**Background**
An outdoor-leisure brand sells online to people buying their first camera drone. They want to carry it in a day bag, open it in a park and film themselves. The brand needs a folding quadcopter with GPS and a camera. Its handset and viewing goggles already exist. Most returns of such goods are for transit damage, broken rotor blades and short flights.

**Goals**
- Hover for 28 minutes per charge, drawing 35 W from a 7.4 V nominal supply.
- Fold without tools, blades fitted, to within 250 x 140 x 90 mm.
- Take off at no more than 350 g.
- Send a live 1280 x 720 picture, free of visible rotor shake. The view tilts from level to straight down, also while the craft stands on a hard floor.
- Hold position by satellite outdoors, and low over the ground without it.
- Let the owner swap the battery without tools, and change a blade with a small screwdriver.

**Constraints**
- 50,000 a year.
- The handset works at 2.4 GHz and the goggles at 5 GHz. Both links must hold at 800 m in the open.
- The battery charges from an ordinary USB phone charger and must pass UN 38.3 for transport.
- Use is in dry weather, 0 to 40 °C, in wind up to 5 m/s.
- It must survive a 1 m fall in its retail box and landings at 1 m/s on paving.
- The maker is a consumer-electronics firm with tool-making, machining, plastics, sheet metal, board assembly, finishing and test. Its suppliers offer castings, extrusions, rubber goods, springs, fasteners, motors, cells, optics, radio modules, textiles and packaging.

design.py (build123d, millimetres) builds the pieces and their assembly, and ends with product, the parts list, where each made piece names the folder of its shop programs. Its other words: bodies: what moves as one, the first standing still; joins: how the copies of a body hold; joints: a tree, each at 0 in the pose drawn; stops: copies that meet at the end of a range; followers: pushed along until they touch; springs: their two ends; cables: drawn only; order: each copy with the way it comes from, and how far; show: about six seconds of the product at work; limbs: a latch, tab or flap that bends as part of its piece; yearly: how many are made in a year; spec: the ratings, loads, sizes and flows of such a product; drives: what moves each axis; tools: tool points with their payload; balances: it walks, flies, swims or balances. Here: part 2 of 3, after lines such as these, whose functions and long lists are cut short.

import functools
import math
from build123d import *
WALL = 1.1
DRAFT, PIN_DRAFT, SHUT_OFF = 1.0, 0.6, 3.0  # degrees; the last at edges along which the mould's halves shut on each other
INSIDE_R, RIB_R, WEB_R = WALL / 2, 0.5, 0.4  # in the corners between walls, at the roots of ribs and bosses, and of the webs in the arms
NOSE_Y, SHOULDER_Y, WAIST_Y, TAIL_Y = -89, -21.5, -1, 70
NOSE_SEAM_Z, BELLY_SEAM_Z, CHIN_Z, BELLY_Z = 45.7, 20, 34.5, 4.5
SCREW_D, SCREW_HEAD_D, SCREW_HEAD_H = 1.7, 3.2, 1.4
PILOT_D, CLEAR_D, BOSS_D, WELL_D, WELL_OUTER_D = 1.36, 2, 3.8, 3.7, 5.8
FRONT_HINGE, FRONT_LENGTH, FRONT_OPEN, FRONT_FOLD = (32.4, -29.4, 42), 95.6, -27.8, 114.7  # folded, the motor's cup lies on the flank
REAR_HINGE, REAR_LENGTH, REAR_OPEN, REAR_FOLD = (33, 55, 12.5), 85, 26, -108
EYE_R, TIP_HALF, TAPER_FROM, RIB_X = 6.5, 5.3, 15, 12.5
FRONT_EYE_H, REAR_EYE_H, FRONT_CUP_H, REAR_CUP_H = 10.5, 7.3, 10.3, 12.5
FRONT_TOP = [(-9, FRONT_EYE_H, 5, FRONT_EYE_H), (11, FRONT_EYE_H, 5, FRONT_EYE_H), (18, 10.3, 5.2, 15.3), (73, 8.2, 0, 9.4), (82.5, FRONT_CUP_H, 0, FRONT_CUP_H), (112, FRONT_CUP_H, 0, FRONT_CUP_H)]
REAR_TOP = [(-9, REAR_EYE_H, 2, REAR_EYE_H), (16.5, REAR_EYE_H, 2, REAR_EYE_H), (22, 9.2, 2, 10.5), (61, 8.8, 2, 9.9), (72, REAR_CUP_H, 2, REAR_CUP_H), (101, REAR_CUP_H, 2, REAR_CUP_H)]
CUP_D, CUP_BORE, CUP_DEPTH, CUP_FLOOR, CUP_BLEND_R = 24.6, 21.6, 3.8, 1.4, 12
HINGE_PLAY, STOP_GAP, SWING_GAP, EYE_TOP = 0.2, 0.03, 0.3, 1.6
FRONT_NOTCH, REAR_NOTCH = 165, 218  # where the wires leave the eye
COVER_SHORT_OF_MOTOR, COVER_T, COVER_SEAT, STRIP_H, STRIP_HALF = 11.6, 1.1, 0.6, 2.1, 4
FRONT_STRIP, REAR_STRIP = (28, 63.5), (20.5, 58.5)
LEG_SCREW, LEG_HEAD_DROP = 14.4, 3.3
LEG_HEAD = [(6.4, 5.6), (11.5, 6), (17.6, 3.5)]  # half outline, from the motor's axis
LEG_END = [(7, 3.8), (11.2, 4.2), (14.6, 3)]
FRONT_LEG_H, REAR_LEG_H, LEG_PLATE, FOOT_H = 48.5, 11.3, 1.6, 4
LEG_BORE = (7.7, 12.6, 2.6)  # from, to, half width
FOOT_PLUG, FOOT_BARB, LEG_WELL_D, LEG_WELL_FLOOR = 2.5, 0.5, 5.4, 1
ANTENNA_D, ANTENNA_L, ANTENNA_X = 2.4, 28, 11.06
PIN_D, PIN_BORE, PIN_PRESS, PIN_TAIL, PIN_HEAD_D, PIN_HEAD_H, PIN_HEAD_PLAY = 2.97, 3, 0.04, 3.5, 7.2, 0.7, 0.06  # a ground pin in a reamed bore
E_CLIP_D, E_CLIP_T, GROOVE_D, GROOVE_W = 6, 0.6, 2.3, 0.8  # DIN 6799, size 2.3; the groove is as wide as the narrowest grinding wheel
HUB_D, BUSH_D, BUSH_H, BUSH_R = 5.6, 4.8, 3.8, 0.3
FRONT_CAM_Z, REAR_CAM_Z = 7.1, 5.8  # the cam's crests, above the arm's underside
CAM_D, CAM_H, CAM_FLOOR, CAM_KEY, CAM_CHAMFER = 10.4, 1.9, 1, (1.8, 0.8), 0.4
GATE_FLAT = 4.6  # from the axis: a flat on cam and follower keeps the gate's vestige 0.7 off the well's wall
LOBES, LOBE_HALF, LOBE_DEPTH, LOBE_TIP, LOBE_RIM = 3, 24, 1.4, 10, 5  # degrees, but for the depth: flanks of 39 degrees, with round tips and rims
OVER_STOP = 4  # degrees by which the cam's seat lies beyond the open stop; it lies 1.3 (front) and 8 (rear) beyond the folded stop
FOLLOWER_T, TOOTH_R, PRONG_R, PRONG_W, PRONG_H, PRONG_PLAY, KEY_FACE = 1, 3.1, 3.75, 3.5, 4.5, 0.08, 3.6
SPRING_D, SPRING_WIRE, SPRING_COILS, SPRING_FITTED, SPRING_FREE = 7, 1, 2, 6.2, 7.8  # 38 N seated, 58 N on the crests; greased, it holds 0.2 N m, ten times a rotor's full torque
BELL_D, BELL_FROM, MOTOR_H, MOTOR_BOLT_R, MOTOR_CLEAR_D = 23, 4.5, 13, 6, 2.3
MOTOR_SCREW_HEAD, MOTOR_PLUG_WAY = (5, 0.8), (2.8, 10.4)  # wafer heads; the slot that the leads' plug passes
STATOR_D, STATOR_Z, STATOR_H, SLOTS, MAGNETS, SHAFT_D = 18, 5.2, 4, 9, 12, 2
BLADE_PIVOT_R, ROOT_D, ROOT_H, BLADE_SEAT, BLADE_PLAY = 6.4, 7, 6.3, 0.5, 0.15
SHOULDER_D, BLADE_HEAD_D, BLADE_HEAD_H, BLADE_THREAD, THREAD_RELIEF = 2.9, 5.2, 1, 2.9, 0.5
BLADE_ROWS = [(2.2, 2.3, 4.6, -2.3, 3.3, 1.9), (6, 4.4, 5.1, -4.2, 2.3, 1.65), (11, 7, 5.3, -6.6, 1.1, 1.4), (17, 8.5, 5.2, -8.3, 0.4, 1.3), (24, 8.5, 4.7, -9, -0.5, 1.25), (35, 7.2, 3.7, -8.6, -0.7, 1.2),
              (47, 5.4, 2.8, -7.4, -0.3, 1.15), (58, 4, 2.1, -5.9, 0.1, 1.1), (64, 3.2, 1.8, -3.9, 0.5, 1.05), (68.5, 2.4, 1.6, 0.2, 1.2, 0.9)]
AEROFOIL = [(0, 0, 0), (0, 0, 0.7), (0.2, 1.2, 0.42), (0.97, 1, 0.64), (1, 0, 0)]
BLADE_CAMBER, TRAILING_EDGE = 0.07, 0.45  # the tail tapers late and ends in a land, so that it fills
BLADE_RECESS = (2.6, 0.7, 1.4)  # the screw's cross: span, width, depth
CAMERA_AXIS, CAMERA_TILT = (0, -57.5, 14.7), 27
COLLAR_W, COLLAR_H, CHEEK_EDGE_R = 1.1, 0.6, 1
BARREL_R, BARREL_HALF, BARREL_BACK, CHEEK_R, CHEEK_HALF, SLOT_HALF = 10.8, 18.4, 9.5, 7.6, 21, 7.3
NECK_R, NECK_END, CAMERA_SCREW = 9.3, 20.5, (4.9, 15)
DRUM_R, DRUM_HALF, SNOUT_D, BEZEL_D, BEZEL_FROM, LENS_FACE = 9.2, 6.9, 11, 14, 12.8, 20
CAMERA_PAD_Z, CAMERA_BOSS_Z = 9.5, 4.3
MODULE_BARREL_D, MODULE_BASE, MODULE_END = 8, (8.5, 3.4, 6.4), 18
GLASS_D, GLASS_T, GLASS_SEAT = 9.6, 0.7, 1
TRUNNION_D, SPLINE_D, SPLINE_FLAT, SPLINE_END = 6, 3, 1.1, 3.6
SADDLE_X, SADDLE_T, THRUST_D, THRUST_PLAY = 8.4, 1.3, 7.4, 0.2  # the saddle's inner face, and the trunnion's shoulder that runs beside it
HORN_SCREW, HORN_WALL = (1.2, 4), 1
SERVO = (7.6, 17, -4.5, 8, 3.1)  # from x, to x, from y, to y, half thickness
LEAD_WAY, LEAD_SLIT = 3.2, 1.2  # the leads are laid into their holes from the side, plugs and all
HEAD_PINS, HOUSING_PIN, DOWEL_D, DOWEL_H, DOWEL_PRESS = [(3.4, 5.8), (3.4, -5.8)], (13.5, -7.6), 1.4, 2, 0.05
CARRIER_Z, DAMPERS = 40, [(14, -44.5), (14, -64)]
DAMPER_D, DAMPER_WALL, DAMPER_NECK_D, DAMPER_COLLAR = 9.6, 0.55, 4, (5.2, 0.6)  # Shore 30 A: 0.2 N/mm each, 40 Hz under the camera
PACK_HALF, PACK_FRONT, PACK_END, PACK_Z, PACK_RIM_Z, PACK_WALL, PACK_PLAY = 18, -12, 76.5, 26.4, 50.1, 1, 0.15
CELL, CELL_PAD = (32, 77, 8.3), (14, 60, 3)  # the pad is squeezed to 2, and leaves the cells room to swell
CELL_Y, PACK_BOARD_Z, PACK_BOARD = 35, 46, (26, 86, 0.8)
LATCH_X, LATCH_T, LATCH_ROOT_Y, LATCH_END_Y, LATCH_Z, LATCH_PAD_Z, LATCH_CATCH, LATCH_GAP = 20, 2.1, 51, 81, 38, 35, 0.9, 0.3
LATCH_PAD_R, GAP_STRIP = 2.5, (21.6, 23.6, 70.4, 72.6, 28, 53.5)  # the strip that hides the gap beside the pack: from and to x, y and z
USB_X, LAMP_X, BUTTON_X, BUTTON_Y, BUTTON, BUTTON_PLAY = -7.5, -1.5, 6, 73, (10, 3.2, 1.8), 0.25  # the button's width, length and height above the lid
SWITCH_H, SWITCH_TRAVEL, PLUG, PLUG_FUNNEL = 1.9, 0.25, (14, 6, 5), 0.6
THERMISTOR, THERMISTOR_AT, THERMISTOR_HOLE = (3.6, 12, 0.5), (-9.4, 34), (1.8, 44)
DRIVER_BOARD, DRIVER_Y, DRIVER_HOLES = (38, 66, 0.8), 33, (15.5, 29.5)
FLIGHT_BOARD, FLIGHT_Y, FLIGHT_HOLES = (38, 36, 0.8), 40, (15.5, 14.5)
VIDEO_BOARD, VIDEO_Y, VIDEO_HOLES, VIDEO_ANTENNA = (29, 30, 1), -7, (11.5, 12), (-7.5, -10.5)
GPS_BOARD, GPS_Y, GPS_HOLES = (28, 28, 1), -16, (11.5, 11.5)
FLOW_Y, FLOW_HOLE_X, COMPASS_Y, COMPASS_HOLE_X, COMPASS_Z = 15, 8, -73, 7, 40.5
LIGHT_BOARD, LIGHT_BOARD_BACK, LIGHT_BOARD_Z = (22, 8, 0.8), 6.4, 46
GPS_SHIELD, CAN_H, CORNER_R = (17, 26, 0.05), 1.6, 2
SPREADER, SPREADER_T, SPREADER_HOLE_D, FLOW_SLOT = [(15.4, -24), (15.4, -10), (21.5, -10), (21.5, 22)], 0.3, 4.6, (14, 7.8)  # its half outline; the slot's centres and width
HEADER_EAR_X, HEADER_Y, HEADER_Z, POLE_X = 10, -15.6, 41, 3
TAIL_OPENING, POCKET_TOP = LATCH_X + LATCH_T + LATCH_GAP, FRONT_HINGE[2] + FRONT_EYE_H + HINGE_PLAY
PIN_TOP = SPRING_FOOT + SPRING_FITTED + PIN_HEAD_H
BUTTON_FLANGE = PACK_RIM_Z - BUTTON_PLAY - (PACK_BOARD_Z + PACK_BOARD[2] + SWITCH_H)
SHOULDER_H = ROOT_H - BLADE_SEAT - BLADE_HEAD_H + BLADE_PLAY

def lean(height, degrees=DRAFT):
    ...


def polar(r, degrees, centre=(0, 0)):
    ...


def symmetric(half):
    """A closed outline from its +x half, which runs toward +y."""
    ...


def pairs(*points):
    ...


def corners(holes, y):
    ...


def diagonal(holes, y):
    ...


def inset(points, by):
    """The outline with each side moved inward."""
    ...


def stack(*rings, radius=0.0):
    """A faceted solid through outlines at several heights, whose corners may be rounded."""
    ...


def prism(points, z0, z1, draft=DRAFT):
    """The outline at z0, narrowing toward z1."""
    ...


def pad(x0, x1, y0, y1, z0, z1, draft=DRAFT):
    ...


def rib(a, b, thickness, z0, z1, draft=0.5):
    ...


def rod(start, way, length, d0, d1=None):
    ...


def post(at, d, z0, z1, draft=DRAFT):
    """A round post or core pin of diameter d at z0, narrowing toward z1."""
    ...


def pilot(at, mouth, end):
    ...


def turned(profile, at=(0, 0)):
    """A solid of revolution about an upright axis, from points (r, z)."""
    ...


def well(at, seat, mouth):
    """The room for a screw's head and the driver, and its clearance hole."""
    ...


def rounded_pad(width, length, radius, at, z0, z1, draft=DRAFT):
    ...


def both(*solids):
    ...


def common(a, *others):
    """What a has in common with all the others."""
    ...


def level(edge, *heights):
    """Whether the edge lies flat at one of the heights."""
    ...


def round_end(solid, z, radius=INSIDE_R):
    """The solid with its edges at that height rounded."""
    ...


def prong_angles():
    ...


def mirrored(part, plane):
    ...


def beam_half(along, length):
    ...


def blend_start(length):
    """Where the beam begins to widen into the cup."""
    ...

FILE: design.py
def arm_plan(length, less, z):
    """Eye, tapered beam, blends and motor cup, seen from above."""
    eye, tip, cup, blend, blend_x = EYE_R - less, TIP_HALF - less, CUP_D / 2 - less, CUP_BLEND_R + less, blend_start(length)
    turn = math.degrees(math.atan2(tip + blend, blend_x - length))
    meet, halfway = polar(cup, turn, (length, 0)), polar(blend, (turn + 180 + 270) / 2, (blend_x, tip + blend))
    side = [Edge.make_line((0, eye), (TAPER_FROM, eye)), Edge.make_line((TAPER_FROM, eye), (blend_x, tip)), Edge.make_three_point_arc((blend_x, tip), halfway, meet)]
    ends = [Edge.make_three_point_arc(meet, (length + cup, 0), (meet[0], -meet[1])), Edge.make_three_point_arc((0, -eye), (-eye, 0), (0, eye))]
    return Wire([*side, ends[0], *(e.mirror(Plane.XZ) for e in reversed(side)), ends[1]]).translate((0, 0, z))


def top_rows(rows, drop):
    """Distance from the hinge, place and height of the ridge, and the slope's height 15 off the middle."""
    for k, (x, low, ridge_y, ridge) in enumerate(rows):
        edge = low - (ridge - low) / (ridge_y + EYE_R) * (15 - EYE_R) * (k < 4)
        down = drop and (drop + EYE_TOP - WALL if k < 2 else drop * 1.1)
        yield x, ridge_y, ridge - down, edge - down


def arm_top(rows, drop):
    """All that lies under the arm's sloping top and its ridge."""
    wires = [Wire.make_polygon([(x, -15, -6), (x, 15, -6), (x, 15, ridge), (x, ridge_y, ridge), (x, -15, edge)]) for x, ridge_y, ridge, edge in top_rows(rows, drop)]
    return Solid.make_loft(wires, ruled=True).clean()


def arm_sides(length, wall):
    return Solid.make_loft([arm_plan(length, wall + math.copysign(lean(z), z), z) for z in (-(wall > 0), 17)], ruled=True)


def arm_body(length, rows, wall=0.0):
    return common(arm_sides(length, wall), arm_top(rows, wall))


def between(rows, x):
    """The row at x, on straight lines through the given ones."""
    a, b = next((a, b) for a, b in zip(rows, rows[1:]) if x <= b[0])
    return [u + (v - u) * (x - a[0]) / (b[0] - a[0]) for u, v in zip(a, b)][1:]


def channel_roof(length, rows):
    """All that lies under the wire channel's roof, whose round shoulders run out in the side walls."""
    roof, start, blend, wires = list(top_rows(rows, WALL)), blend_start(length), CUP_BLEND_R + WALL, []
    flare = [(start + dx, TIP_HALF + blend - math.sqrt(blend ** 2 - dx ** 2)) for dx in (0, 2, rows[4][0] - start, 5.5, 7)]
    halves = [(rows[0][0], EYE_R), (TAPER_FROM, EYE_R), *flare, (length - 7, 15), (rows[-1][0], 15)]
    for x in sorted({start / 2, *(round(row[0], 6) for row in (*rows, *halves))}):
        (half,), (ridge_y, ridge, edge) = between(halves, x), between(roof, x)
        slope = lambda y: (y, ridge - (ridge - edge) * (ridge_y - y) / (ridge_y + 15))
        left, right = (half - WALL - lean(z) for z in (slope(-half)[1], ridge))
        ring = Wire.make_polygon([(x, y, z) for y, z in ((-left - 1.5, -6), (right + 1.5, -6), (right, ridge), slope(min(ridge_y, right - 1.5)), slope(-left))])
        wires.append(ring.fillet_2d(INSIDE_R, [v for v in ring.vertices() if v.Z > 0 and abs(v.Y) > min(left, right) - 0.1]))
    return Solid.make_loft(wires, ruled=True)


def hung_post(at, d, z0, roof, draft):
    """A post that widens from z0 to the roof, into which it runs with a fillet."""
    solid = post(at, d, z0, roof + 0.5, -draft).fuse(post(at, d + 3, roof + 0.02, roof + 1, 0))
    return solid.fillet(INSIDE_R, solid.edges().filter_by(lambda e: level(e, roof + 0.02)).sort_by(SortBy.LENGTH)[:1])


def arm_room(length, rows, eye_z, cup_z):
    """The wire channel and the rooms under the cam's well and the motor's cup, with round corners."""
    sides, (eye_roof, *_, cup_roof) = arm_sides(length, WALL), (row[2] for row in top_rows(rows, WALL))
    room = common(sides, channel_roof(length, rows)).cut(hung_post((0, 0), 2 * EYE_R - 0.6, eye_z, eye_roof, PIN_DRAFT), hung_post((length, 0), CUP_D - 0.6, cup_z, cup_roof, DRAFT)).solid()
    room = room.fillet(INSIDE_R, [e for e in room.edges() if level(e, eye_z, cup_z) and sides.shell().distance_to(e @ 0.5) < 0.01])
    room = (room - post((0, 0), HUB_D, -2, 16, 0)).solid()
    return room.fillet(RIB_R, [e for e in room.edges() if e.is_closed and level(e, eye_z)])


def webbed(room, *webs):
    """The room less each web, which meets its walls in fillets."""
    for web in webs:
        walls, room = room.shell(), (room - web).solid()
        roots = [e for e in room.edges() if web.distance_to(e @ 0.5) < 0.01 and walls.distance_to(e @ 0.5) < 0.01]
        room = room.fillet(WEB_R, [e for e in roots if not level(e, web.bounding_box().min.Z)])
    return room


def leg_outline(half, length=0.0):
    return [*((length + x, -y) for x, y in half), *((length + x, y) for x, y in reversed(half))]


def leg_groove(reach):
    """The round-ended slot down the front leg's outer face."""
    return Plane.YZ.location * rounded_pad(3.2, 12, 1.5, (0, -2.5), LEG_HEAD[2][0] - 1, reach, -3)


def cover_seats(length, strip):
    """Short ribs on the channel's walls, on which the cover comes to rest."""
    places = [(x, beam_half(x, length) - WALL - COVER_SEAT) for x in (RIB_X, sum(strip) / 2, length - 20)]
    return [rib((x, side * y), (x, side * EYE_R), WALL, COVER_T, 16, -PIN_DRAFT) for x, y in places for side in (1, -1)]


def motor_bolts(length=0.0):
    return [polar(MOTOR_BOLT_R, 120 * k, (length, 0)) for k in range(3)]


def head_pockets(length, cup_h):
    """They core out the leg's head on both sides of its screw"""
    pockets = [prism([(length + x, side * y) for x, y in ((12.1, 2), (15, 2), (15, 3.4), (12.1, 4.5))], -0.1, cup_h - LEG_HEAD_DROP - SCREW_HEAD_H - WALL) for side in (1, -1)]
    return [pocket.fillet(RIB_R, [e for e in pocket.edges() if not level(e, -0.1)]) for pocket in pockets]


def leg_screw_recess(length, floor, top):
    """Its corners are round, but for the one that the screw's head stands close to."""
    recess = prism(leg_outline([(CUP_D / 2 + 0.3, 4.3), (LEG_HEAD[2][0] + 0.5, 1.7)], length), floor, top, -2)
    return recess.fillet(RIB_R, [e for e in recess.edges() if abs(e.center().Y) > 2.5 and not level(e, top)])


def wire_notch(heading, cam_z):
    return rib(polar(EYE_R - 2.4, heading), polar(EYE_R + 2, heading), 4.5, -1, cam_z - CAM_H - CAM_FLOOR, SHUT_OFF)


def cam_seat(heading, fold):
    """Where one valley of the cam lies on a left arm."""
    return prong_angles()[0] + math.copysign(OVER_STOP, fold) - heading


def cam_keys(seat, z0, z1, reach=0.0):
    """Tapered ribs, one under each crest of the cam."""
    angles = [seat + 360 / LOBES * (k + 0.5) for k in range(LOBES)]
    return [rib(polar(HUB_D / 2 - 0.5 - reach, angle), polar(CAM_D / 2 + 0.5 + reach, angle), CAM_KEY[0], z0, z1, 10) for angle in angles]


def arm_hub(cam_z):
    """The hub carries the cam."""
    floor, step, top = cam_z - CAM_H, cam_z - BUSH_R, cam_z + BUSH_H
    hub = turned([(0, 0), (HUB_D / 2, 0), (HUB_D / 2 + 0.06, floor - 0.5), (HUB_D / 2, floor), (HUB_D / 2, step), (BUSH_D / 2, step), (BUSH_D / 2 - 0.03, top - 0.2), (BUSH_D / 2 - 0.2, top), (0, top)])
    return hub.fillet(BUSH_R, hub.edges().filter_by(GeomType.CIRCLE).filter_by_position(Axis.Z, step - 0.01, step + 0.01).sort_by(SortBy.RADIUS)[:1])


def arm(length, rows, cam_z, cup_h, strip, heading, fold, notch):
    seat, head_h, cam_floor = cup_h - CUP_DEPTH, cup_h - LEG_HEAD_DROP, cam_z - CAM_H
    motor, screw, inside, bore, top = (length, 0), (length + LEG_SCREW, 0), arm_body(length, rows, WALL / 2), PIN_BORE / 2, cam_z + BUSH_H
    slope = Face(Wire.make_polygon([(length + x, -10, z) for x, z in ((0, -1), (20, -1), (20, head_h), (LEG_HEAD[2][0], head_h), (CUP_D / 2 - 2, cup_h - 0.8), (0, cup_h - 0.8))]))
    with BuildPart() as arm:
        add([arm_body(length, rows), common(prism(leg_outline(LEG_HEAD, length), 0, cup_h, 0.6), Solid.extrude(slope, (0, 20, 0)))])
        # Wire channel, cup floor, the cam's well, hub, cross ribs and the cover's seats. A web ties the hub to the beam, and a strut backs the side wall where it meets the open stop.
        root_rib, middle_rib = (pad(x - 0.55, x + 0.55, -7, 7, cam_floor + 0.4, 16, -PIN_DRAFT) for x in (RIB_X, sum(strip) / 2))
        web, strut = (rib((0, 0), end, 1, COVER_T, 16, -PIN_DRAFT) for end in ((RIB_X, 0), (8, -math.copysign(EYE_R, fold))))
        add(webbed(arm_room(length, rows, cam_floor - CAM_FLOOR, seat - CUP_FLOOR), middle_rib, web), mode=Mode.SUBTRACT)
        add(common(root_rib, inside))
        add([common(seat_rib, inside) for seat_rib in cover_seats(length, strip)])
        add(common(strut, inside))
        add(round_end(post((0, 0), CAM_D + 0.2, cam_floor, 16, -PIN_DRAFT), cam_floor), mode=Mode.SUBTRACT)
        add(arm_hub(cam_z))
        add(cam_keys(cam_seat(heading, fold), cam_floor, cam_floor + CAM_KEY[1]))
        add([turned([(0, 0), (bore + 0.15, 0), (bore, 0.15), (bore, top - 0.3), (bore + 0.2, top), (0, top)]), wire_notch(notch, cam_z)], mode=Mode.SUBTRACT)
        # The motor's cup, with holes for its shaft, screws, plug and cooling air
        add([round_end(post(motor, CUP_BORE, seat, cup_h + 1, -DRAFT), seat), post(motor, 3.4, seat - 2, seat + 1, 0), *(post(at, MOTOR_CLEAR_D, seat - 2, seat + 1, 0) for at in motor_bolts(length))], mode=Mode.SUBTRACT)
        add([rounded_pad(*MOTOR_PLUG_WAY, 1.2, (length - 7.8, 0), seat - 2, seat + 1, 0), *(post(polar(8.4, angle, motor), 3.4, seat - 2, seat + 1, 0) for angle in (60, -60))], mode=Mode.SUBTRACT)
        add([leg_screw_recess(length, head_h - SCREW_HEAD_H, cup_h), post(screw, CLEAR_D - 0.1, -1, head_h, -PIN_DRAFT), *head_pockets(length, cup_h)], mode=Mode.SUBTRACT)
        add(pad(length + LEG_HEAD[2][0] - 0.8, length + 20, -1.6, 1.6, -1, head_h + 1, -DRAFT), mode=Mode.SUBTRACT)  # the upper end of the leg's groove
    return arm.part


@functools.cache
def make_front_left_arm():
    return arm(FRONT_LENGTH, FRONT_TOP, FRONT_CAM_Z, FRONT_CUP_H, FRONT_STRIP, FRONT_OPEN, FRONT_FOLD, FRONT_NOTCH)


@functools.cache
def make_rear_left_arm():
    return arm(REAR_LENGTH, REAR_TOP, REAR_CAM_Z, REAR_CUP_H, REAR_STRIP, REAR_OPEN, REAR_FOLD, REAR_NOTCH)


def make_front_right_arm():
    return mirrored(make_front_left_arm(), Plane.XZ)


def make_rear_right_arm():
    return mirrored(make_rear_left_arm(), Plane.XZ)


def arm_cover(length, strip):
    """A plate with a strip that stands proud. Welded between the channel's walls and round the hub, it closes the arm to a box."""
    centre, span = ((strip[0] + strip[1]) / 2, 0), strip[1] - strip[0]
    with BuildPart() as cover:
        extrude(Face(arm_plan(length, WALL + 0.03, 0)), COVER_T, (0, 0, 1))
        split(bisect_by=Plane.YZ.offset(length - COVER_SHORT_OF_MOTOR), keep=Keep.BOTTOM)
        add(rounded_pad(span, 2 * STRIP_HALF, 2.6, centre, 0, -STRIP_H, 18))
        add([rounded_pad(span - 1.6, 2 * STRIP_HALF - 1.6, 1.8, centre, COVER_T + 0.1, COVER_T - STRIP_H, 18), post((0, 0), HUB_D + 0.06, -1, 2, 0)], mode=Mode.SUBTRACT)
    return cover.part


def make_front_arm_cover():
    return arm_cover(FRONT_LENGTH, FRONT_STRIP)


def make_rear_arm_cover():
    return arm_cover(REAR_LENGTH, REAR_STRIP)


def leg_bore(z0, z1, draft, less=0.0):
    x0, x1, half = LEG_BORE
    return pad(x0 + less, x1 - less, -half + less, half - less, z0, z1, draft)


def leg_rings(height, wall=0.0):
    """The leg's outline at its head, knee and end."""
    knee = [(a[0] + t * (b[0] - a[0]), a[1] + t * (b[1] - a[1])) for a, b, t in zip(LEG_HEAD, LEG_END, (0.45, 0.3, 0.2))]
    return [(inset(leg_outline(half), wall), z) for half, z in ((LEG_HEAD, 0.1 * (wall > 0)), (knee, -0.45 * height), (LEG_END, -height))]


def leg_hollow(height, more=0.0):
    """The bore, which narrows with the leg and ends in a step for the foot's barb."""
    x0, x1, _ = LEG_BORE
    return common(stack(*leg_rings(height, WALL + 0.05 - more)), pad(x0 - more, x1 + more, -9, 9, 1, FOOT_PLUG - height - more, 0.5))


def leg_window(reach):
    """The antenna's window in the front leg's inner face."""
    return Plane.YZ.location * rounded_pad(4, 15, 0.8, (0, -22), LEG_BORE[0] + 0.7, reach, -2)


def gusset(wall=0.0):
    """The hollow brace between the front leg and the cup."""
    rings = [(0.2, 3.8, -0.8), (0.7, 3.6, -7.5), (7, 3.4, -14)]
    if wall:
        return stack((leg_outline([(0.2 + wall, 3.8 - wall), (LEG_BORE[0] - wall, 3.8 - wall)]), 0.5), (leg_outline([(0.8 + wall, 3.6 - wall), (LEG_BORE[0] - wall - 0.2, 3.6 - wall)]), -7.6))
    return stack(*((leg_outline([(x, half), (LEG_BORE[0] - 0.3, half)]), z) for x, half, z in rings))


def leg_wells(more=0.0):
    """Two of the motor's screws also draw the long front leg up against the cup's floor"""
    top = FRONT_CUP_H - CUP_DEPTH - CUP_FLOOR
    return [post(at, LEG_WELL_D + 2 * more, top - LEG_WELL_FLOOR + more, -LEG_PLATE - 1, -PIN_DRAFT) for at in motor_bolts()[1:]]


def leg(height, braces, hollows=()):
    """Origin on the motor's axis, under the cup; the round dish closes the cup."""
    with BuildPart() as leg:
        add(post((0, 0), CUP_D - 0.2, 0, -LEG_PLATE, 5))
        fillet(leg.edges().group_by(Axis.Z)[0], LEG_PLATE - 0.1)
        add([post((0, 0), CUP_D - 2 * WALL - 0.4, 0, COVER_T - LEG_PLATE, 20), *(post(polar(7.8, angle), 3.2, 1, -3, 0) for angle in (68, 180, -68))], mode=Mode.SUBTRACT)  # its hollow, and the motor's air holes
        add([stack(*leg_rings(height), radius=0.7), *braces])
        # Pegs that centre it in the cup, the bore for antenna and foot, and the screw's pilot
        add([post(polar(CUP_D / 2 - WALL - 1, angle), 1.8, -0.9, 1.4, 3) for angle in (50, 145, 215, 310)])
        add([leg_hollow(height), leg_bore(-height - 0.1, FOOT_PLUG + 0.5 - height, 0, FOOT_BARB), pilot((LEG_SCREW, 0), 0, -5.6)], mode=Mode.SUBTRACT)
        if hollows:
            add(hollows, mode=Mode.SUBTRACT)
    return leg.part


def make_front_leg():
    posts = [common(shell, pad(-9, 9, -9, 9, -LEG_PLATE / 2, 9, 0)) for shell in leg_wells(LEG_WELL_FLOOR)]
    holes = [post(at, MOTOR_CLEAR_D, 0, FRONT_CUP_H, 0) for at in motor_bolts()[1:]]
    return leg(FRONT_LEG_H, [gusset(), *posts], [gusset(WALL), leg_window(4), leg_groove(20), *leg_wells(), *holes])


def make_rear_leg():
    return leg(REAR_LEG_H, [stack(*((leg_outline([(x, half), (LEG_BORE[0] - 0.2, half)]), z) for x, half, z in ((2.8, 4, -0.8), (5.6, 3.8, -3.2), (6.9, 3.5, -6.5))))])


def make_foot():
    """Origin on the motor's axis, at the leg's end."""
    with BuildPart() as foot:
        add(stack((inset(leg_outline(LEG_END), 0.3), 0), (inset(leg_outline(LEG_END), 0.5), -FOOT_H), radius=1.4))
        fillet(foot.edges().group_by(Axis.Z)[0], 0.8)
        # Its plug, whose barbed head springs out above the step in the leg's bore
        x0, x1, half = LEG_BORE
        add(leg_bore(0, FOOT_PLUG, 0, FOOT_BARB - 0.1))
        add(stack(*((leg_outline([(x0 + less, width), (x1 - less, width)]), z) for less, width, z in ((FOOT_BARB, half, FOOT_PLUG), (FOOT_BARB + 0.2, half - 0.8, FOOT_PLUG + 1.2)))))
    return foot.part


# ---------------------------------------------------------------- hinges
def lobe(*lengths):
    """A cam face of level, radial lines about +x, closed above. Each length is a line or a curve by its control points (degrees, z)."""
    wires = []
    for x in (2, CAM_D / 2 + 1):
        sides = [[(x, x * math.tan(math.radians(angle)), z) for angle, z in points] for points in lengths]
        first, last = sides[0][0], sides[-1][-1]
        lid = Wire.make_polygon([last, (*last[:2], 0.5), (*first[:2], 0.5), first], close=False)
        wires.append(Wire([*(Edge.make_bezier(*points) if len(points) > 2 else Edge.make_line(*points) for points in sides), *lid.edges()]))
    return Solid.make_loft(wires, ruled=True)


def flank(*angles):
    """Points on a lobe's V, or on the crest beside it."""
    return [(angle, min(0, LOBE_DEPTH * (abs(angle) / LOBE_HALF - 1))) for angle in angles]


def cam_valleys():
    outer, inner, floor = LOBE_HALF + LOBE_RIM, LOBE_HALF - LOBE_RIM, LOBE_TIP / 2 - 1
    valley = lobe(flank(-outer, -LOBE_HALF, -inner), flank(-inner, -floor), flank(-floor, floor), flank(floor, inner), flank(inner, LOBE_HALF, outer))
    return [valley.rotate(Axis.Z, 360 / LOBES * k) for k in range(LOBES)]


def make_hinge_cam():
    """z = 0 is the plane of its crests; one valley lies toward +x, and the gate's flat on the crest opposite."""
    with BuildPart() as cam:
        with BuildSketch():
            Circle(CAM_D / 2 - 0.1)
            Circle(HUB_D / 2 + 0.05, mode=Mode.SUBTRACT)
        extrude(amount=-CAM_H)
        chamfer(cam.edges().group_by(Axis.Z)[0].sort_by(SortBy.RADIUS)[-1], CAM_CHAMFER)
        split(bisect_by=Plane.YZ.offset(-GATE_FLAT))
        add(cam_valleys(), mode=Mode.SUBTRACT)
        add(cam_keys(0, -CAM_H, CAM_KEY[1] + 0.1 - CAM_H, 0.5), mode=Mode.SUBTRACT)
    return cam.part

def make_cam_follower():
    """z = 0 is its plate's underside; one tooth and one prong lie toward +x, and the gate's flat opposite."""
    top, r = FOLLOWER_T + PRONG_H, CAM_D / 2
    teeth = turned([(TOOTH_R, 0), (r - 0.05, 0), (r - 0.05, -2), (TOOTH_R, -2)])
    crown = turned([(PRONG_R, FOLLOWER_T), (r - 0.02, FOLLOWER_T), (r - 0.06, top - 0.3), (r - 0.3, top), (PRONG_R + 0.3, top), (PRONG_R + 0.04, top - 0.3)])
    prong = stack(*((leg_outline([(2, half), (r + 1, half)]), z) for half, z in ((PRONG_W / 2, FOLLOWER_T), (PRONG_W / 2 - lean(PRONG_H - 0.5, 0.5), top - 0.5), (PRONG_W / 2 - 0.4, top))))
    with BuildPart() as follower:
        with BuildSketch():
            Circle(r)
            Circle(BUSH_D / 2 + 0.08, mode=Mode.SUBTRACT)
        extrude(amount=FOLLOWER_T)
        split(bisect_by=Plane.YZ.offset(-GATE_FLAT))
        with PolarLocations(0, LOBES):
            add([common(lobe(flank(-LOBE_HALF, -LOBE_TIP), flank(-LOBE_TIP, 0, LOBE_TIP), flank(LOBE_TIP, LOBE_HALF)), teeth), common(prong, crown)])
    return follower.part


def hinge_pin_profile(cam_z, shank):
    r, head, top = shank / 2, PIN_HEAD_D / 2, cam_z + PIN_TOP
    return [(0, -PIN_TAIL), (r - 0.3, -PIN_TAIL), (r, 0.4 - PIN_TAIL), (r, top - PIN_HEAD_H), (head, top - PIN_HEAD_H), (head, top - 0.2), (head - 0.2, top), (0, top)]


def hinge_pin(cam_z):
    """z = 0 is the arm's underside. Head and clip keep spring, follower and cam on the arm."""
    with BuildPart() as pin:
        with BuildSketch(Plane.XZ):
            Polygon(*hinge_pin_profile(cam_z, PIN_D), align=None)
            with Locations((GROOVE_D / 2, -E_CLIP_T)):
                Rectangle(1, GROOVE_W, align=(Align.MIN, Align.MIN), mode=Mode.SUBTRACT)
        revolve(axis=Axis.Z)
    return pin.part


def make_front_hinge_pin():
    return hinge_pin(FRONT_CAM_Z)


def make_rear_hinge_pin():
    return hinge_pin(REAR_CAM_Z)


def make_detent_spring():
    with BuildPart() as spring:
        with BuildSketch():
            Circle(SPRING_D / 2)
            Circle(SPRING_D / 2 - SPRING_WIRE, mode=Mode.SUBTRACT)
        extrude(amount=SPRING_FITTED)
    return spring.part


# ---------------------------------------------------------------- blades: x from the pivot to the tip, z = 0 the bell's top
def blade_line(row, side):
    """Control points from the nose to the trailing edge: of the upper face (1), the camber line (0) or the lower face (-1)."""
    x, lead, lead_z, trail, trail_z, thick = row
    camber = BLADE_CAMBER * (lead - trail) * min(x / 17, 1)
    return [(x, lead + t * (trail - lead), lead_z + t * (trail_z - lead_z) + camber * bow + side * (full * thick if t < 1 else TRAILING_EDGE / 2)) for t, bow, full in AEROFOIL]


def blade_section(row):
    upper, lower = blade_line(row, 1), blade_line(row, -1)
    return Wire([Edge.make_bezier(*upper), Edge.make_line(upper[-1], lower[-1]), Edge.make_bezier(*reversed(lower))])


@functools.cache
def make_ccw_blade():
    waist = (BLADE_ROWS[0][2] + BLADE_ROWS[0][4]) / 2
    floor = ROOT_H - BLADE_HEAD_H
    with BuildPart() as blade:
        with BuildSketch(Plane.XZ):
            Polygon((0, BLADE_SEAT), (ROOT_D / 2 - 0.1, BLADE_SEAT), (ROOT_D / 2, waist), (ROOT_D / 2 - 0.05, ROOT_H - 0.2), (ROOT_D / 2 - 0.25, ROOT_H), (0, ROOT_H), align=None)
        revolve(axis=Axis.Z)
        add(Solid.make_loft([blade_section(row) for row in BLADE_ROWS]))
        add([post((0, 0), SHOULDER_D + 0.12, -1, ROOT_H, 0), post((0, 0), BLADE_HEAD_D + 0.2, floor, ROOT_H + 1, 0)], mode=Mode.SUBTRACT)
    return blade.part


def make_cw_blade():
    return mirrored(make_ccw_blade(), Plane.XZ)


def cross_outline(span, width):
    return [polar(math.hypot(x, y), math.degrees(math.atan2(y, x)) + turn) for turn in (0, 90, 180, 270) for x, y in ((span / 2, -width / 2), (span / 2, width / 2), (width / 2, width / 2))]


def make_blade_screw():
    """M2 shoulder screw with a nylon patch on its thread; z = 0 is the shoulder's face on the bell's seat."""
    top = SHOULDER_H + BLADE_HEAD_H
    with BuildPart() as screw:
        with BuildSketch(Plane.XZ):
            Polygon(*blade_screw_profile(2), align=None)
        revolve(axis=Axis.Z)
        with BuildSketch(Plane.XY.offset(top)):
            Polygon(*cross_outline(*BLADE_RECESS[:2]), align=None)
        extrude(amount=-BLADE_RECESS[2], mode=Mode.SUBTRACT)
    return screw.part


def blade_screw_profile(shank):
    top, head = SHOULDER_H + BLADE_HEAD_H, BLADE_HEAD_D / 2
    return [(0, -BLADE_THREAD), (shank / 2 - 0.2, -BLADE_THREAD), (shank / 2, 0.2 - BLADE_THREAD), (shank / 2, 0), (SHOULDER_D / 2, 0), (SHOULDER_D / 2, SHOULDER_H), (head, SHOULDER_H), (head, top - 0.25), (head - 0.25, top), (0, top)]


# ---------------------------------------------------------------- camera: origin on the tilt axis, lens toward -y
def barrel_and_neck(wall):
    """The upper half of the housing's barrel with its cheeks, and of its neck. With a wall: their rooms."""
    r, back, half = BARREL_R - wall, BARREL_BACK - wall, BARREL_HALF - wall
    below = -1 if wall else 0
    wires = []
    for x, less in ((-half, 0.7), (0.7 - half, 0), (half - 0.7, 0), (half, 0.7)):
        s, b = r - less, back - less
        arc = Edge.make_three_point_arc((x, -s, 0), (x, *polar(s, 135)), (x, 0, s))
        rest = Wire.make_polygon([(x, 0, s), (x, b - 1.2, s), (x, b - 0.2, s - 1), (x, b, 0), (x, b, -2), (x, -s, -2), (x, -s, 0)], close=False)
        wires.append(Wire([arc, *rest.edges()]))
    body = common(Solid.make_loft(wires, ruled=True), pad(-half, half, -30, 30, below, 20, 1))
    cheek = rod((half - 1, 0, 0), (1, 0, 0), CHEEK_HALF - BARREL_HALF + 1, 2 * (CHEEK_R - wall) + 1, 2 * (CHEEK_R - wall) - 0.6)
    cheeks = both(cheek if wall else cheek.fillet(CHEEK_EDGE_R, cheek.edges().group_by(Axis.X)[-1]))
    neck = rod((0, back - 2, 0), (0, 1, 0), NECK_END - BARREL_BACK + 2, 2 * (NECK_R - wall))
    ends = pad(-CHEEK_HALF + wall, CHEEK_HALF - wall, -30, NECK_END - wall, below, 20, 1)
    return common(body.fuse(*cheeks), ends).solid(), common(neck, ends).solid()


def barrel_half(way, wall=0.0):
    """The upper (1) or lower (-1) half of the housing. With a wall: its room."""
    barrel, neck = barrel_and_neck(wall)
    return barrel.fuse(neck) if way > 0 else barrel.fuse(neck).mirror(Plane.XY)


def lens_slot(way, more=0.0):
    half = SLOT_HALF + more
    if way > 0:
        return rod((0, -20, 0), (0, 1, 0), 17, 2 * half)
    return rounded_pad(2 * half, 40, half - 0.4, (0, half - 20 + 0.2), -12, 1, -1)


def lens_collar(way):
    """The raised rim round the lens's arch and slot, before they are cut through it."""
    return common(rod((-12, 0, 0), (1, 0, 0), 24, 2 * (BARREL_R + COLLAR_H)), lens_slot(way, COLLAR_W), pad(-20, 20, -20, 0, 0, way * 20, 1))


def housing_posts(way):
    """They carry the dowels that are pressed into the upper half"""
    return [common(post(at, 3.4, 0, way * 12, -PIN_DRAFT), barrel_half(way, WALL / 2)) for at in pairs(HOUSING_PIN)]


def dowel(start, way, d, length):
    """An undrafted pin with a lead-in, or its hole."""
    return Plane(origin=start, z_dir=way).location * turned([(0, -0.1), (d / 2, -0.1), (d / 2, length - 0.3), (d / 2 - 0.2, length), (0, length)])


def housing_room(way):
    """Bays with round corners between the trunnion's saddle, notched for the camera's lead, and the two ribs of the servo's cradle."""
    x0, x1, y0, y1, half = SERVO
    barrel, neck = barrel_and_neck(WALL)
    barrel = barrel.fillet(INSIDE_R, [e for e in barrel.edges() if abs(e.center().X) > CHEEK_HALF - 2 * WALL and not level(e, -1)])
    neck = neck.fillet(INSIDE_R, [e for e in neck.edges() if e.center().Y > NECK_END - 2 * WALL and not level(e, -1)])
    ribs = [pad(x, x + t, -12, 12, -2, 12, -0.5) for x, t in ((-SADDLE_X - SADDLE_T, SADDLE_T), (x0 + 1.2, 1), (x1 - 3, 1))]
    bays = [bay.fillet(RIB_R, [e for e in bay.edges() if not level(e, -1) and min(r.distance_to(e @ 0.5) for r in ribs) < 0.01]) for bay in barrel.cut(*ribs).solids()]
    notches = [rod((-15, 0, 0), (1, 0, 0), 10, TRUNNION_D + 0.2), common(pad(-15, -5, 5.6, 12, 1.5, -1, -2), barrel), pad(x0 - 1, x1 + 0.1, y0 - 0.05, y1 + 0.05, half, -1, -0.5)]
    room = neck.fuse(*bays, *notches)
    return room if way > 0 else room.mirror(Plane.XY)


def housing_slit():
    """From the leads' hole back and down to the split line"""
    return pad(-LEAD_SLIT / 2, LEAD_SLIT / 2, CAMERA_SCREW[1], NECK_END + 1, -0.1, 12, -SHUT_OFF)


def make_camera_housing_top():
    screws = pairs(CAMERA_SCREW)
    with BuildPart() as top:
        add([barrel_half(1), lens_collar(1), *(post(at, WELL_OUTER_D, CAMERA_PAD_Z, CAMERA_BOSS_Z - 0.5, -DRAFT) for at in screws)])
        add(housing_room(1).cut(*(post(at, WELL_OUTER_D - 0.4, CAMERA_BOSS_Z, 12, -DRAFT) for at in screws)), mode=Mode.SUBTRACT)
        add([lens_slot(1), post((0, CAMERA_SCREW[1]), LEAD_WAY, 5, 12, 0), housing_slit(), *(post(at, CLEAR_D, 2, 12, 0) for at in screws)], mode=Mode.SUBTRACT)
        add(housing_posts(1))
        with BuildSketch():  # six-sided sockets: the round dowels crush their flats, and don't split the posts
            with Locations(*pairs(HOUSING_PIN)):
                RegularPolygon((DOWEL_D - DOWEL_PRESS) / 2, 6, major_radius=False)
        extrude(amount=DOWEL_H + 0.5, mode=Mode.SUBTRACT)
    return top.part


def make_camera_housing_bottom():
    with BuildPart() as bottom:
        add([barrel_half(-1), lens_collar(-1)])
        add([housing_room(-1), lens_slot(-1)], mode=Mode.SUBTRACT)
        add([*housing_posts(-1), *(dowel((x, y, 0), (0, 0, 1), DOWEL_D, DOWEL_H) for x, y in pairs(HOUSING_PIN))])
        inside = barrel_half(-1, WALL / 2).fuse(pad(-9, 9, 10, 20, 0, 10, 0))
        add([common(post(at, BOSS_D - 0.2, CAMERA_BOSS_Z, -10, -PIN_DRAFT), inside) for at in pairs(CAMERA_SCREW)])
        add([pilot(at, CAMERA_BOSS_Z, -4) for at in pairs(CAMERA_SCREW)], mode=Mode.SUBTRACT)
    return bottom.part


def drum_half(way, wall=0.0):
    """The left (1) or right (-1) half of the camera's head, with half of its snout. With a wall: its room."""
    past = bool(wall)
    drum = rod((-way * past, 0, 0), (way, 0, 0), DRUM_HALF - wall + past, 2 * (DRUM_R - wall), 2 * (DRUM_R - wall - lean(DRUM_HALF)))
    snout = rod((0, -5, 0), (0, -1, 0), MODULE_END - 6 + past, MODULE_BARREL_D + 0.15 if wall else SNOUT_D)
    return drum.fuse(snout if wall else common(snout, pad(0, way * 20, -30, 30, -20, 20, 0)))


def spline(play=0.0):
    """The servo's output shaft, with its flat."""
    return common(rod((SPLINE_END, 0, 0), (1, 0, 0), SERVO[0] + 2 - SPLINE_END, SPLINE_D + 2 * play), pad(0, 12, -2, 2, -2, SPLINE_FLAT + play, 0))


def head_ribs(way):
    """Two corner ribs that clock and seat the module's square base, and two posts for the dowels"""
    size, back, front = MODULE_BASE
    half, across = size / 2 + 0.03, Plane.YZ.location
    corner = [(-front - 1, half), (-back + 0.03, half), (-back + 0.03, half - 1.2), (-back + 1.3, half - 1.2), (-back + 1.3, half + 1.3), (-front - 1, half + 1.3)]
    ribs = [across * prism([(y, up * z) for y, z in corner], way * DRUM_HALF, way * (size / 2 - 2), 0.5) for up in (1, -1)]
    posts = [across * post(at, 3.2, 0, way * DRUM_HALF, -PIN_DRAFT) for at in HEAD_PINS]
    return [common(solid, drum_half(way, WALL / 2)) for solid in (*ribs, *posts)]


def head_slit():
    """Along the right trunnion, across the drum's side and to its split line"""
    return Plane.YZ.location * pad(0, DRUM_R + 1, -LEAD_SLIT / 2 + 0.1, LEAD_SLIT / 2 - 0.1, 0.1, -13, -0.5)


def make_camera_head_left():
    with BuildPart() as head:
        add(drum_half(1))
        add(drum_half(1, WALL), mode=Mode.SUBTRACT)
        add([*head_ribs(1), *(dowel((0, y, z), (-1, 0, 0), DOWEL_D, DOWEL_H) for y, z in HEAD_PINS)])
        # Hub for the servo's output: a flat drives it and a screw holds it
        add(rod((SPLINE_END - HORN_WALL, 0, 0), (1, 0, 0), DRUM_HALF - SPLINE_END + 0.5, 5.2, 5.4))
        add([spline(0.05), rod((0, 0, 0), (1, 0, 0), 5, HORN_SCREW[0] + 0.2)], mode=Mode.SUBTRACT)
    return head.part


def make_camera_head_right():
    with BuildPart() as head:
        add([drum_half(-1), rod((1 - DRUM_HALF, 0, 0), (-1, 0, 0), 5, TRUNNION_D + 0.04, TRUNNION_D - 0.06)])
        # The trunnion's shoulder keeps head and servo between the saddle and the housing's far wall
        add(rod((-DRUM_HALF, 0, 0), (-1, 0, 0), SADDLE_X - THRUST_PLAY - DRUM_HALF, THRUST_D + 0.6, THRUST_D))
        add([drum_half(-1, WALL), rod((-3, 0, 0), (-1, 0, 0), 9, 3.8, 3.6), head_slit()], mode=Mode.SUBTRACT)  # the lead's way, and the driver's to the horn screw
        add(head_ribs(-1))
        add([dowel((0, y, z), (-1, 0, 0), DOWEL_D + 0.04, DOWEL_H + 0.5) for y, z in HEAD_PINS], mode=Mode.SUBTRACT)
    return head.part


def bezel_notches():
    return [rib(polar(4, angle), polar(9, angle), 1.6, -0.1, 3.6, 2) for angle in (40, 140, 220, 320)]


def make_lens_bezel():
    """Axis z, from its rear edge."""
    length, r = LENS_FACE - BEZEL_FROM, BEZEL_D / 2
    with BuildPart() as bezel:
        with BuildSketch(Plane.XZ):
            Polygon((SNOUT_D / 2 + 0.13, 0), (r, 0), (r - 0.2, length - 0.6), (r - 0.7, length), (r - 1.4, length), (r - 1.5, length - 0.25), (GLASS_D / 2 + 0.08, length - 0.25), (GLASS_D / 2 + 0.08, length - GLASS_SEAT),
                    (4.1, length - GLASS_SEAT), (4, length - GLASS_SEAT - 0.2), (3.6, length - GLASS_SEAT - 0.2), (3.6, length - 2), (SNOUT_D / 2 + 0.06, length - 2), align=None)
        revolve(axis=Axis.Z)
        add(bezel_notches(), mode=Mode.SUBTRACT)
    return bezel.part


def make_camera_carrier():
    """A plate on four dampers in the chin; its two wells reach down to the housing"""
    screws = pairs((CAMERA_SCREW[0], CAMERA_AXIS[1] + CAMERA_SCREW[1]))
    foot = CAMERA_AXIS[2] + CAMERA_PAD_Z
    (x, back), (_, front) = DAMPERS
    with BuildPart() as carrier:
        with BuildSketch(Plane.XY.offset(CARRIER_Z)):
            with Locations((0, (screws[0][1] + front) / 2)):
                RectangleRounded(2 * x + 7, screws[0][1] - front + 7, 3.5)
            with Locations((0, (back + front) / 2 - 1.5)):
                RectangleRounded(20, 16, 3, mode=Mode.SUBTRACT)
            with Locations((0, screws[0][1] - 3)):  # the leads' notch opens into the window
                SlotCenterToCenter(6, LEAD_WAY, rotation=90, mode=Mode.SUBTRACT)
            with Locations(*pairs(*DAMPERS)):
                Circle(DAMPER_NECK_D / 2, mode=Mode.SUBTRACT)
        extrude(amount=WALL)
        add([post(at, WELL_OUTER_D, foot, CARRIER_Z + 0.5, -PIN_DRAFT) for at in screws])
        add([hole for at in screws for hole in well(at, foot + WALL, CARRIER_Z + 2)], mode=Mode.SUBTRACT)
    return carrier.part


def damper_bore():
    """The hollow of a damper, which a core pin forms."""
    (collar, seat), bore, span = DAMPER_COLLAR, DAMPER_NECK_D / 2 - DAMPER_WALL, CARRIER_Z - CHIN_Z
    with BuildPart() as hollow:
        with BuildSketch(Plane.XZ):
            with Locations((collar / 2, (span + WALL) / 2)):
                Ellipse((DAMPER_D - collar) / 2 - DAMPER_WALL, (span - WALL) / 2 - seat - DAMPER_WALL)
                Rectangle(collar / 2, span - WALL - 2 * (seat + DAMPER_WALL), align=(Align.MAX, Align.CENTER))
            with Locations((0, (span + WALL) / 2)):
                Rectangle(bore, span + 8, align=(Align.MIN, Align.CENTER))
        revolve(axis=Axis.Z)
    return hollow.part


def make_damper():
    """A hollow ball with a groove at each end; z = 0 is the chin's underside"""
    (collar, seat), neck, span = DAMPER_COLLAR, DAMPER_NECK_D / 2, CARRIER_Z - CHIN_Z
    half = [(neck, -1.1), (neck + 0.7, -0.5), (neck + 0.7, 0), (neck, 0), (neck, WALL), (collar / 2, WALL)]
    with BuildPart() as damper:
        with BuildSketch(Plane.XZ):
            Polygon((0, -1.1), *half, *((r, span + WALL - z) for r, z in reversed(half)), (0, span + WALL + 1.1), align=None)
            with Locations((collar / 2, (span + WALL) / 2)):
                Ellipse((DAMPER_D - collar) / 2, (span - WALL) / 2 - seat)
        revolve(axis=Axis.Z)
        add(damper_bore(), mode=Mode.SUBTRACT)
    return damper.part


# ---------------------------------------------------------------- battery pack
def pack_body(wall, z0, z1, draft):
    return rounded_pad(2 * (PACK_HALF - wall), PACK_END - PACK_FRONT - 2 * wall, 2.4 - wall, (0, (PACK_END + PACK_FRONT) / 2), z0, z1, draft)


def pack_ports():
    """The notch whose foot grips the blade plug, and that for the micro-USB charging socket"""
    return [pad(-PLUG[0] / 2 - 0.02, PLUG[0] / 2 + 0.02, PACK_FRONT - 1, PACK_FRONT + 2, PACK_BOARD_Z - PLUG[2], PACK_RIM_Z + 1, -SHUT_OFF),
            pad(USB_X - 4.4, USB_X + 4.4, PACK_END - 2, PACK_END + 1, PACK_BOARD_Z + 0.3, PACK_RIM_Z + 1, -SHUT_OFF)]


def thumb_blank():
    """A thumb pad before its corners are rounded."""
    return pad(LATCH_X - 0.05, LATCH_X + 2.5, TAIL_Y + 1, LATCH_END_Y, PACK_RIM_Z, LATCH_PAD_Z - 1, 0.6)


def latch_root(edge):
    """Whether the edge is an upright inside corner at the root of a latch."""
    middle = edge @ 0.5
    return abs((edge % 0.5).Z) > 0.9 and abs(middle.Y - LATCH_ROOT_Y) < 3 and abs(middle.X) < LATCH_X + 0.5


def make_pack_tray():
    x, out, barb_y = LATCH_X, LATCH_X + LATCH_T, TAIL_Y - WALL - 0.45
    with BuildPart() as tray:
        add(pack_body(0, PACK_RIM_Z, PACK_Z, 0.5))
        fillet(tray.edges().group_by(Axis.Z)[0], 1.2)
        # Squeeze latches: a root, a springy arm, a barb behind the tail wall, and a thumb pad, which the pack's side stops
        latch = [(PACK_HALF - 0.6, LATCH_ROOT_Y), (out - 0.8, LATCH_ROOT_Y), (out, LATCH_ROOT_Y + 1.5), (out, barb_y - 4), (TAIL_OPENING + LATCH_CATCH, barb_y - 0.5), (TAIL_OPENING + LATCH_CATCH, barb_y), (out, barb_y),
                 (out, TAIL_Y + 3), (x, TAIL_Y + 3), (x, LATCH_ROOT_Y + 2.5), (PACK_HALF - 0.6, LATCH_ROOT_Y + 2)]
        thumb = Plane.YZ.location * rounded_pad(2 * (LATCH_END_Y - TAIL_Y), PACK_RIM_Z - LATCH_PAD_Z, LATCH_PAD_R, (TAIL_Y, (PACK_RIM_Z + LATCH_PAD_Z) / 2), x - 1, x + 4, 0)
        add(both(prism(latch, PACK_RIM_Z, LATCH_Z, 0.5), common(thumb, thumb_blank()), *(pad(*GAP_STRIP[:4], PACK_RIM_Z, z, 0.6) for z in GAP_STRIP[4:])))
        fillet([e for e in tray.edges() if latch_root(e)], INSIDE_R)
        add(round_end(pack_body(PACK_WALL, PACK_RIM_Z + 0.1, PACK_Z + PACK_WALL, 0.5), PACK_Z + PACK_WALL), mode=Mode.SUBTRACT)
        add(pack_ports(), mode=Mode.SUBTRACT)
        # Ribs under the board's switch and socket
        add([pad(x - 0.55, x + 0.55, CELL_Y + CELL[1] / 2 + 0.4, PACK_END - 0.7, PACK_BOARD_Z, PACK_Z + 0.5, -0.5) for x in (BUTTON_X, USB_X)])
    return tray.part


def make_pack_lid():
    with BuildPart() as lid:
        add(pack_body(0, PACK_RIM_Z, PACK_RIM_Z + PACK_WALL, 12))
        # Locating ribs, which also hold the board down
        add(both(*(pad(PACK_BOARD[0] / 2 - 0.6, PACK_HALF - PACK_WALL - 0.15, y, y + 1.3, PACK_RIM_Z + 0.2, PACK_BOARD_Z + PACK_BOARD[2], 1) for y in (PACK_FRONT + 3, 30, PACK_END - 10))))
        add([rounded_pad(BUTTON[0] + 0.4, BUTTON[1] + 0.4, 1.4, (BUTTON_X, BUTTON_Y), PACK_RIM_Z - 1, PACK_RIM_Z + 2, 0), post((LAMP_X, BUTTON_Y), 1.5, PACK_RIM_Z - 1, PACK_RIM_Z + 2, 0)], mode=Mode.SUBTRACT)
    return lid.part


def make_pack_button():
    """z = 0 on the switch's plunger."""
    with BuildPart() as button:
        add([rounded_pad(BUTTON[0] + 1.6, BUTTON[1] + 1.2, 1.4, (0, 0), 0, BUTTON_FLANGE, 0), rounded_pad(*BUTTON[:2], 1.2, (0, 0), BUTTON_FLANGE, BUTTON_FLANGE + BUTTON_PLAY + PACK_WALL + BUTTON[2], 1)])
        fillet(button.edges().group_by(Axis.Z)[-1], 0.5)
    return button.part


# ---------------------------------------------------------------- circuit boards, bare
def board(size, holes=(), radius=CORNER_R):
    with BuildPart() as plate:
        with BuildSketch():
            RectangleRounded(size[0], size[1], radius)
            if holes:
                with Locations(*holes):
                    Circle(CLEAR_D / 2, mode=Mode.SUBTRACT)
        extrude(amount=size[2])
    return plate.part


def make_driver_board():
    return board(DRIVER_BOARD, corners(DRIVER_HOLES, 0))


def make_flight_board():
    return board(FLIGHT_BOARD, corners(FLIGHT_HOLES, 0))


def make_light_board():
    return board(LIGHT_BOARD, radius=0.5)


def make_pack_board():
    return board(PACK_BOARD, radius=1)


def make_heat_spreader():
    """A black aluminium plate under the video module's hot can, in the draught over the belly's slots"""
    with BuildPart() as spreader:
        with BuildSketch() as outline:
            Polygon(*symmetric(SPREADER), align=None)
            fillet(outline.vertices(), CORNER_R)
            with Locations(*diagonal(VIDEO_HOLES, VIDEO_Y)):
                Circle(SPREADER_HOLE_D / 2, mode=Mode.SUBTRACT)
            with Locations((0, FLOW_Y)):
                SlotCenterToCenter(*FLOW_SLOT, mode=Mode.SUBTRACT)
        extrude(amount=SPREADER_T)
    return spreader.part


def make_gps_shield():
    """Copper foil between the GPS and the power wires"""
    return board(GPS_SHIELD)


# ---------------------------------------------------------------- bought units
def make_motor_base():
    with BuildPart() as base:
        Cylinder(8.6, 3, align=(Align.CENTER, Align.CENTER, Align.MIN))
        Cylinder(3.3, 10, align=(Align.CENTER, Align.CENTER, Align.MIN))  # bearing tube
        add([post((0, 0), 5, -1, 11, 0), *(post(at, 2, -1, 3.5, 0) for at in motor_bolts())], mode=Mode.SUBTRACT)
        add(pad(-9, -5, -2.2, 2.2, -1, 3.5, 0), mode=Mode.SUBTRACT)  # the leads' way out
    return base.part


def make_motor_stator():
    with BuildPart() as stator:
        with BuildSketch(Plane.XY.offset(STATOR_Z)):
            Circle(STATOR_D / 2)
            Circle(STATOR_D / 2 - 0.7, mode=Mode.SUBTRACT)
            with PolarLocations(STATOR_D / 2, SLOTS, 180 / SLOTS):
                Rectangle(3, 1.2, mode=Mode.SUBTRACT)
            with PolarLocations(6.3, SLOTS):
                Rectangle(4.6, 1.4)
            Circle(4.3)
            Circle(3.3, mode=Mode.SUBTRACT)
        extrude(amount=STATOR_H)
    return stator.part


def make_motor_winding():
    with BuildPart() as winding:
        for k in range(SLOTS):
            with BuildSketch(Plane.YZ.rotated((0, 0, 360 / SLOTS * k)).offset(4.6)):
                with Locations((0, STATOR_Z + STATOR_H / 2)):
                    RectangleRounded(3.1, STATOR_H + 2, 1.2)
                    Rectangle(1.4, STATOR_H, mode=Mode.SUBTRACT)
            extrude(amount=3.4)
        with BuildSketch(Plane.XY.offset(STATOR_Z - 1.3)):  # the links between the coils
            Circle(5.6)
            Circle(4.4, mode=Mode.SUBTRACT)
        extrude(amount=0.8)
    return winding.part


def make_motor_bearing():
    """MR52ZZ, 2 x 5 x 2.5."""
    with BuildPart() as bearing:
        with BuildSketch():
            Circle(2.5)
            Circle(SHAFT_D / 2, mode=Mode.SUBTRACT)
        extrude(amount=2.5)
    return bearing.part


def make_motor_bell():
    with BuildPart() as bell:
        with BuildSketch(Plane.XZ):
            Polygon((10.5, BELL_FROM), (BELL_D / 2, BELL_FROM), (BELL_D / 2, MOTOR_H - 0.7), (BELL_D / 2 - 0.7, MOTOR_H), (9.3, MOTOR_H), (9.3, 10.6), (10.5, 10.6), align=None)
        revolve(axis=Axis.Z)
        with BuildSketch(Plane.XY.offset(10.6)):  # the bridge that carries the blades
            Rectangle(19.6, 6)
        extrude(amount=MOTOR_H - 10.6)
        add([post((0, 0), SHAFT_D, 0.3, 11, 0), *(post(at, 5, MOTOR_H - 1, MOTOR_H + BLADE_SEAT, 0) for at in pairs((BLADE_PIVOT_R, 0)))])
        add([post(at, d, z, 14, 0) for at in pairs((BLADE_PIVOT_R, 0)) for d, z in ((2, 10), (2.2, MOTOR_H + BLADE_SEAT - THREAD_RELIEF))], mode=Mode.SUBTRACT)
    return bell.part


def make_motor_magnets():
    with BuildPart() as magnets:
        with BuildSketch(Plane.XY.offset(STATOR_Z - 0.3)):
            Circle(10.5)
            Circle(STATOR_D / 2 + 0.25, mode=Mode.SUBTRACT)
            with PolarLocations(9.4, MAGNETS):
                Rectangle(1.5, 0.8, mode=Mode.SUBTRACT)
        extrude(amount=STATOR_H + 0.6)
    return magnets.part


def make_servo_case():
    x0, x1, y0, y1, half = SERVO
    with BuildPart() as case:
        add(pad(x0, x1, y0, y1, -half, half, 0))
        fillet(case.edges().filter_by(Axis.X), 0.5)
        add(rod((x0, 0, 0), (1, 0, 0), 2, SPLINE_D + 0.06), mode=Mode.SUBTRACT)
    return case.part


def make_servo_output():
    with BuildPart() as output:
        add(spline())
        add(rod((SPLINE_END, 0, 0), (1, 0, 0), HORN_SCREW[1] - HORN_WALL + 0.6, 0.8 * HORN_SCREW[0]), mode=Mode.SUBTRACT)
    return output.part


def make_camera_module():
    size, back, front = MODULE_BASE
    with BuildPart() as module:
        add([pad(-size / 2, size / 2, -front, -back, -size / 2, size / 2, 0), rod((0, -front, 0), (0, -1, 0), MODULE_END - front, MODULE_BARREL_D)])
        add([rod((0, -MODULE_END, 0), (0, 1, 0), depth, d, d - 0.6) for depth, d in ((0.3, 6), (0.6, 4))], mode=Mode.SUBTRACT)
    return module.part


def make_lens_glass():
    with BuildPart() as glass:
        Cylinder(GLASS_D / 2, GLASS_T, align=(Align.CENTER, Align.CENTER, Align.MIN))
    return glass.part


def make_gps_module():
    with BuildPart() as module:
        add(board(GPS_BOARD, diagonal(GPS_HOLES, 0)))
        add([rounded_pad(18, 18, 2.5, (0, 0), 1, 5, 0), pad(-7, 7, -7, 7, 0, -CAN_H, 0), pad(-3.5, 3.5, 10.5, 14, 1, 3.9, 0)])  # patch, shield can, socket
    return module.part


def make_video_module():
    with BuildPart() as module:
        add(board(VIDEO_BOARD, diagonal(VIDEO_HOLES, 0)))
        add([pad(-12, 12, -8, 8, 0, -CAN_H, 0), pad(-7, 7, -8, 7, 1, 1 + CAN_H, 0), pad(-5, 5, -15, -11.5, 1, 3, 0), pad(-3.5, 3.5, 11.5, 15, 1, 3.9, 0), post(VIDEO_ANTENNA, 2, 1, 2.3, 0)])  # the transmitter's can below, the encoder's and the sockets above
    return module.part


def make_flow_module():
    with BuildPart() as module:
        add(board((2 * FLOW_HOLE_X + 5, 10, 1), pairs((FLOW_HOLE_X, 0)), 1))
        add([pad(-3.5, 3.5, -3.5, 3.5, 0, -2, 0), post((0, 0), 5.6, -2, -4.6, 0), pad(-3, 3, -1.5, 2, 1, 3.9, 0)])
    return module.part


def make_compass_module():
    with BuildPart() as module:
        add(board((2 * COMPASS_HOLE_X + 5, 7, 1), pairs((COMPASS_HOLE_X, 0)), 1))
        add([pad(-1.5, 1.5, -3, 0, 1, 1.9, 0), pad(-3, 3, 0.5, 3.5, 1, 3.9, 0)])
    return module.part


def make_antenna():
    with BuildPart() as antenna:
        Cylinder(ANTENNA_D / 2, ANTENNA_L, align=(Align.CENTER, Align.CENTER, Align.MIN))
    return antenna.part


def make_cell():
    with BuildPart() as cell:
        Box(*CELL, align=(Align.CENTER, Align.CENTER, Align.MIN))
        fillet(cell.edges().filter_by(Axis.Y), 2)
    return cell.part


def make_cell_pad():
    return board(CELL_PAD)


def plug_blades(*rows):
    """Both poles, through rows of y and the amount by which they are wider there."""
    rings = [Wire.make_polygon([(POLE_X + u * (0.3 + more), y, PLUG[2] / 2 + v * (1.5 + more)) for u, v in ((-1, -1), (1, -1), (1, 1), (-1, 1))]) for y, more in rows]
    return both(Solid.make_loft(rings, ruled=True))


def make_pack_plug():
    """Funnels lead the blades into its spring contacts."""
    with BuildPart() as plug:
        add(pad(-PLUG[0] / 2, PLUG[0] / 2, 0, PLUG[1], 0, PLUG[2], 0))
        add(plug_blades((0, PLUG_FUNNEL), (1.2, 0), (PLUG[1] - 0.6, 0)), mode=Mode.SUBTRACT)
    return plug.part


def make_battery_header():
    reach = PACK_FRONT - HEADER_Y
    with BuildPart() as header:
        add(board((2 * HEADER_EAR_X + 4, 4, 1.2), pairs((HEADER_EAR_X, 0)), 1))
        add([pad(-PLUG[0] / 2, PLUG[0] / 2, -2.5, reach, 0, PLUG[2], 0), *plug_blades((-5, 0), (reach + 4.2, 0), (reach + 5, -0.2))])
    return header.part


def make_cell_thermistor():
    return board(THERMISTOR, radius=0.5)


def make_pack_switch():
    with BuildPart() as switch:
        add(pad(-2.1, 2.1, -1.4, 1.4, 0, SWITCH_H - SWITCH_TRAVEL, 0))
        add(post((0, 0), 1.66, 0.4, SWITCH_H, 0), mode=Mode.SUBTRACT)
    return switch.part


def make_switch_plunger():
    with BuildPart() as plunger:
        add(post((0, 0), 1.6, 0.4 + SWITCH_TRAVEL, SWITCH_H, 0))
    return plunger.part
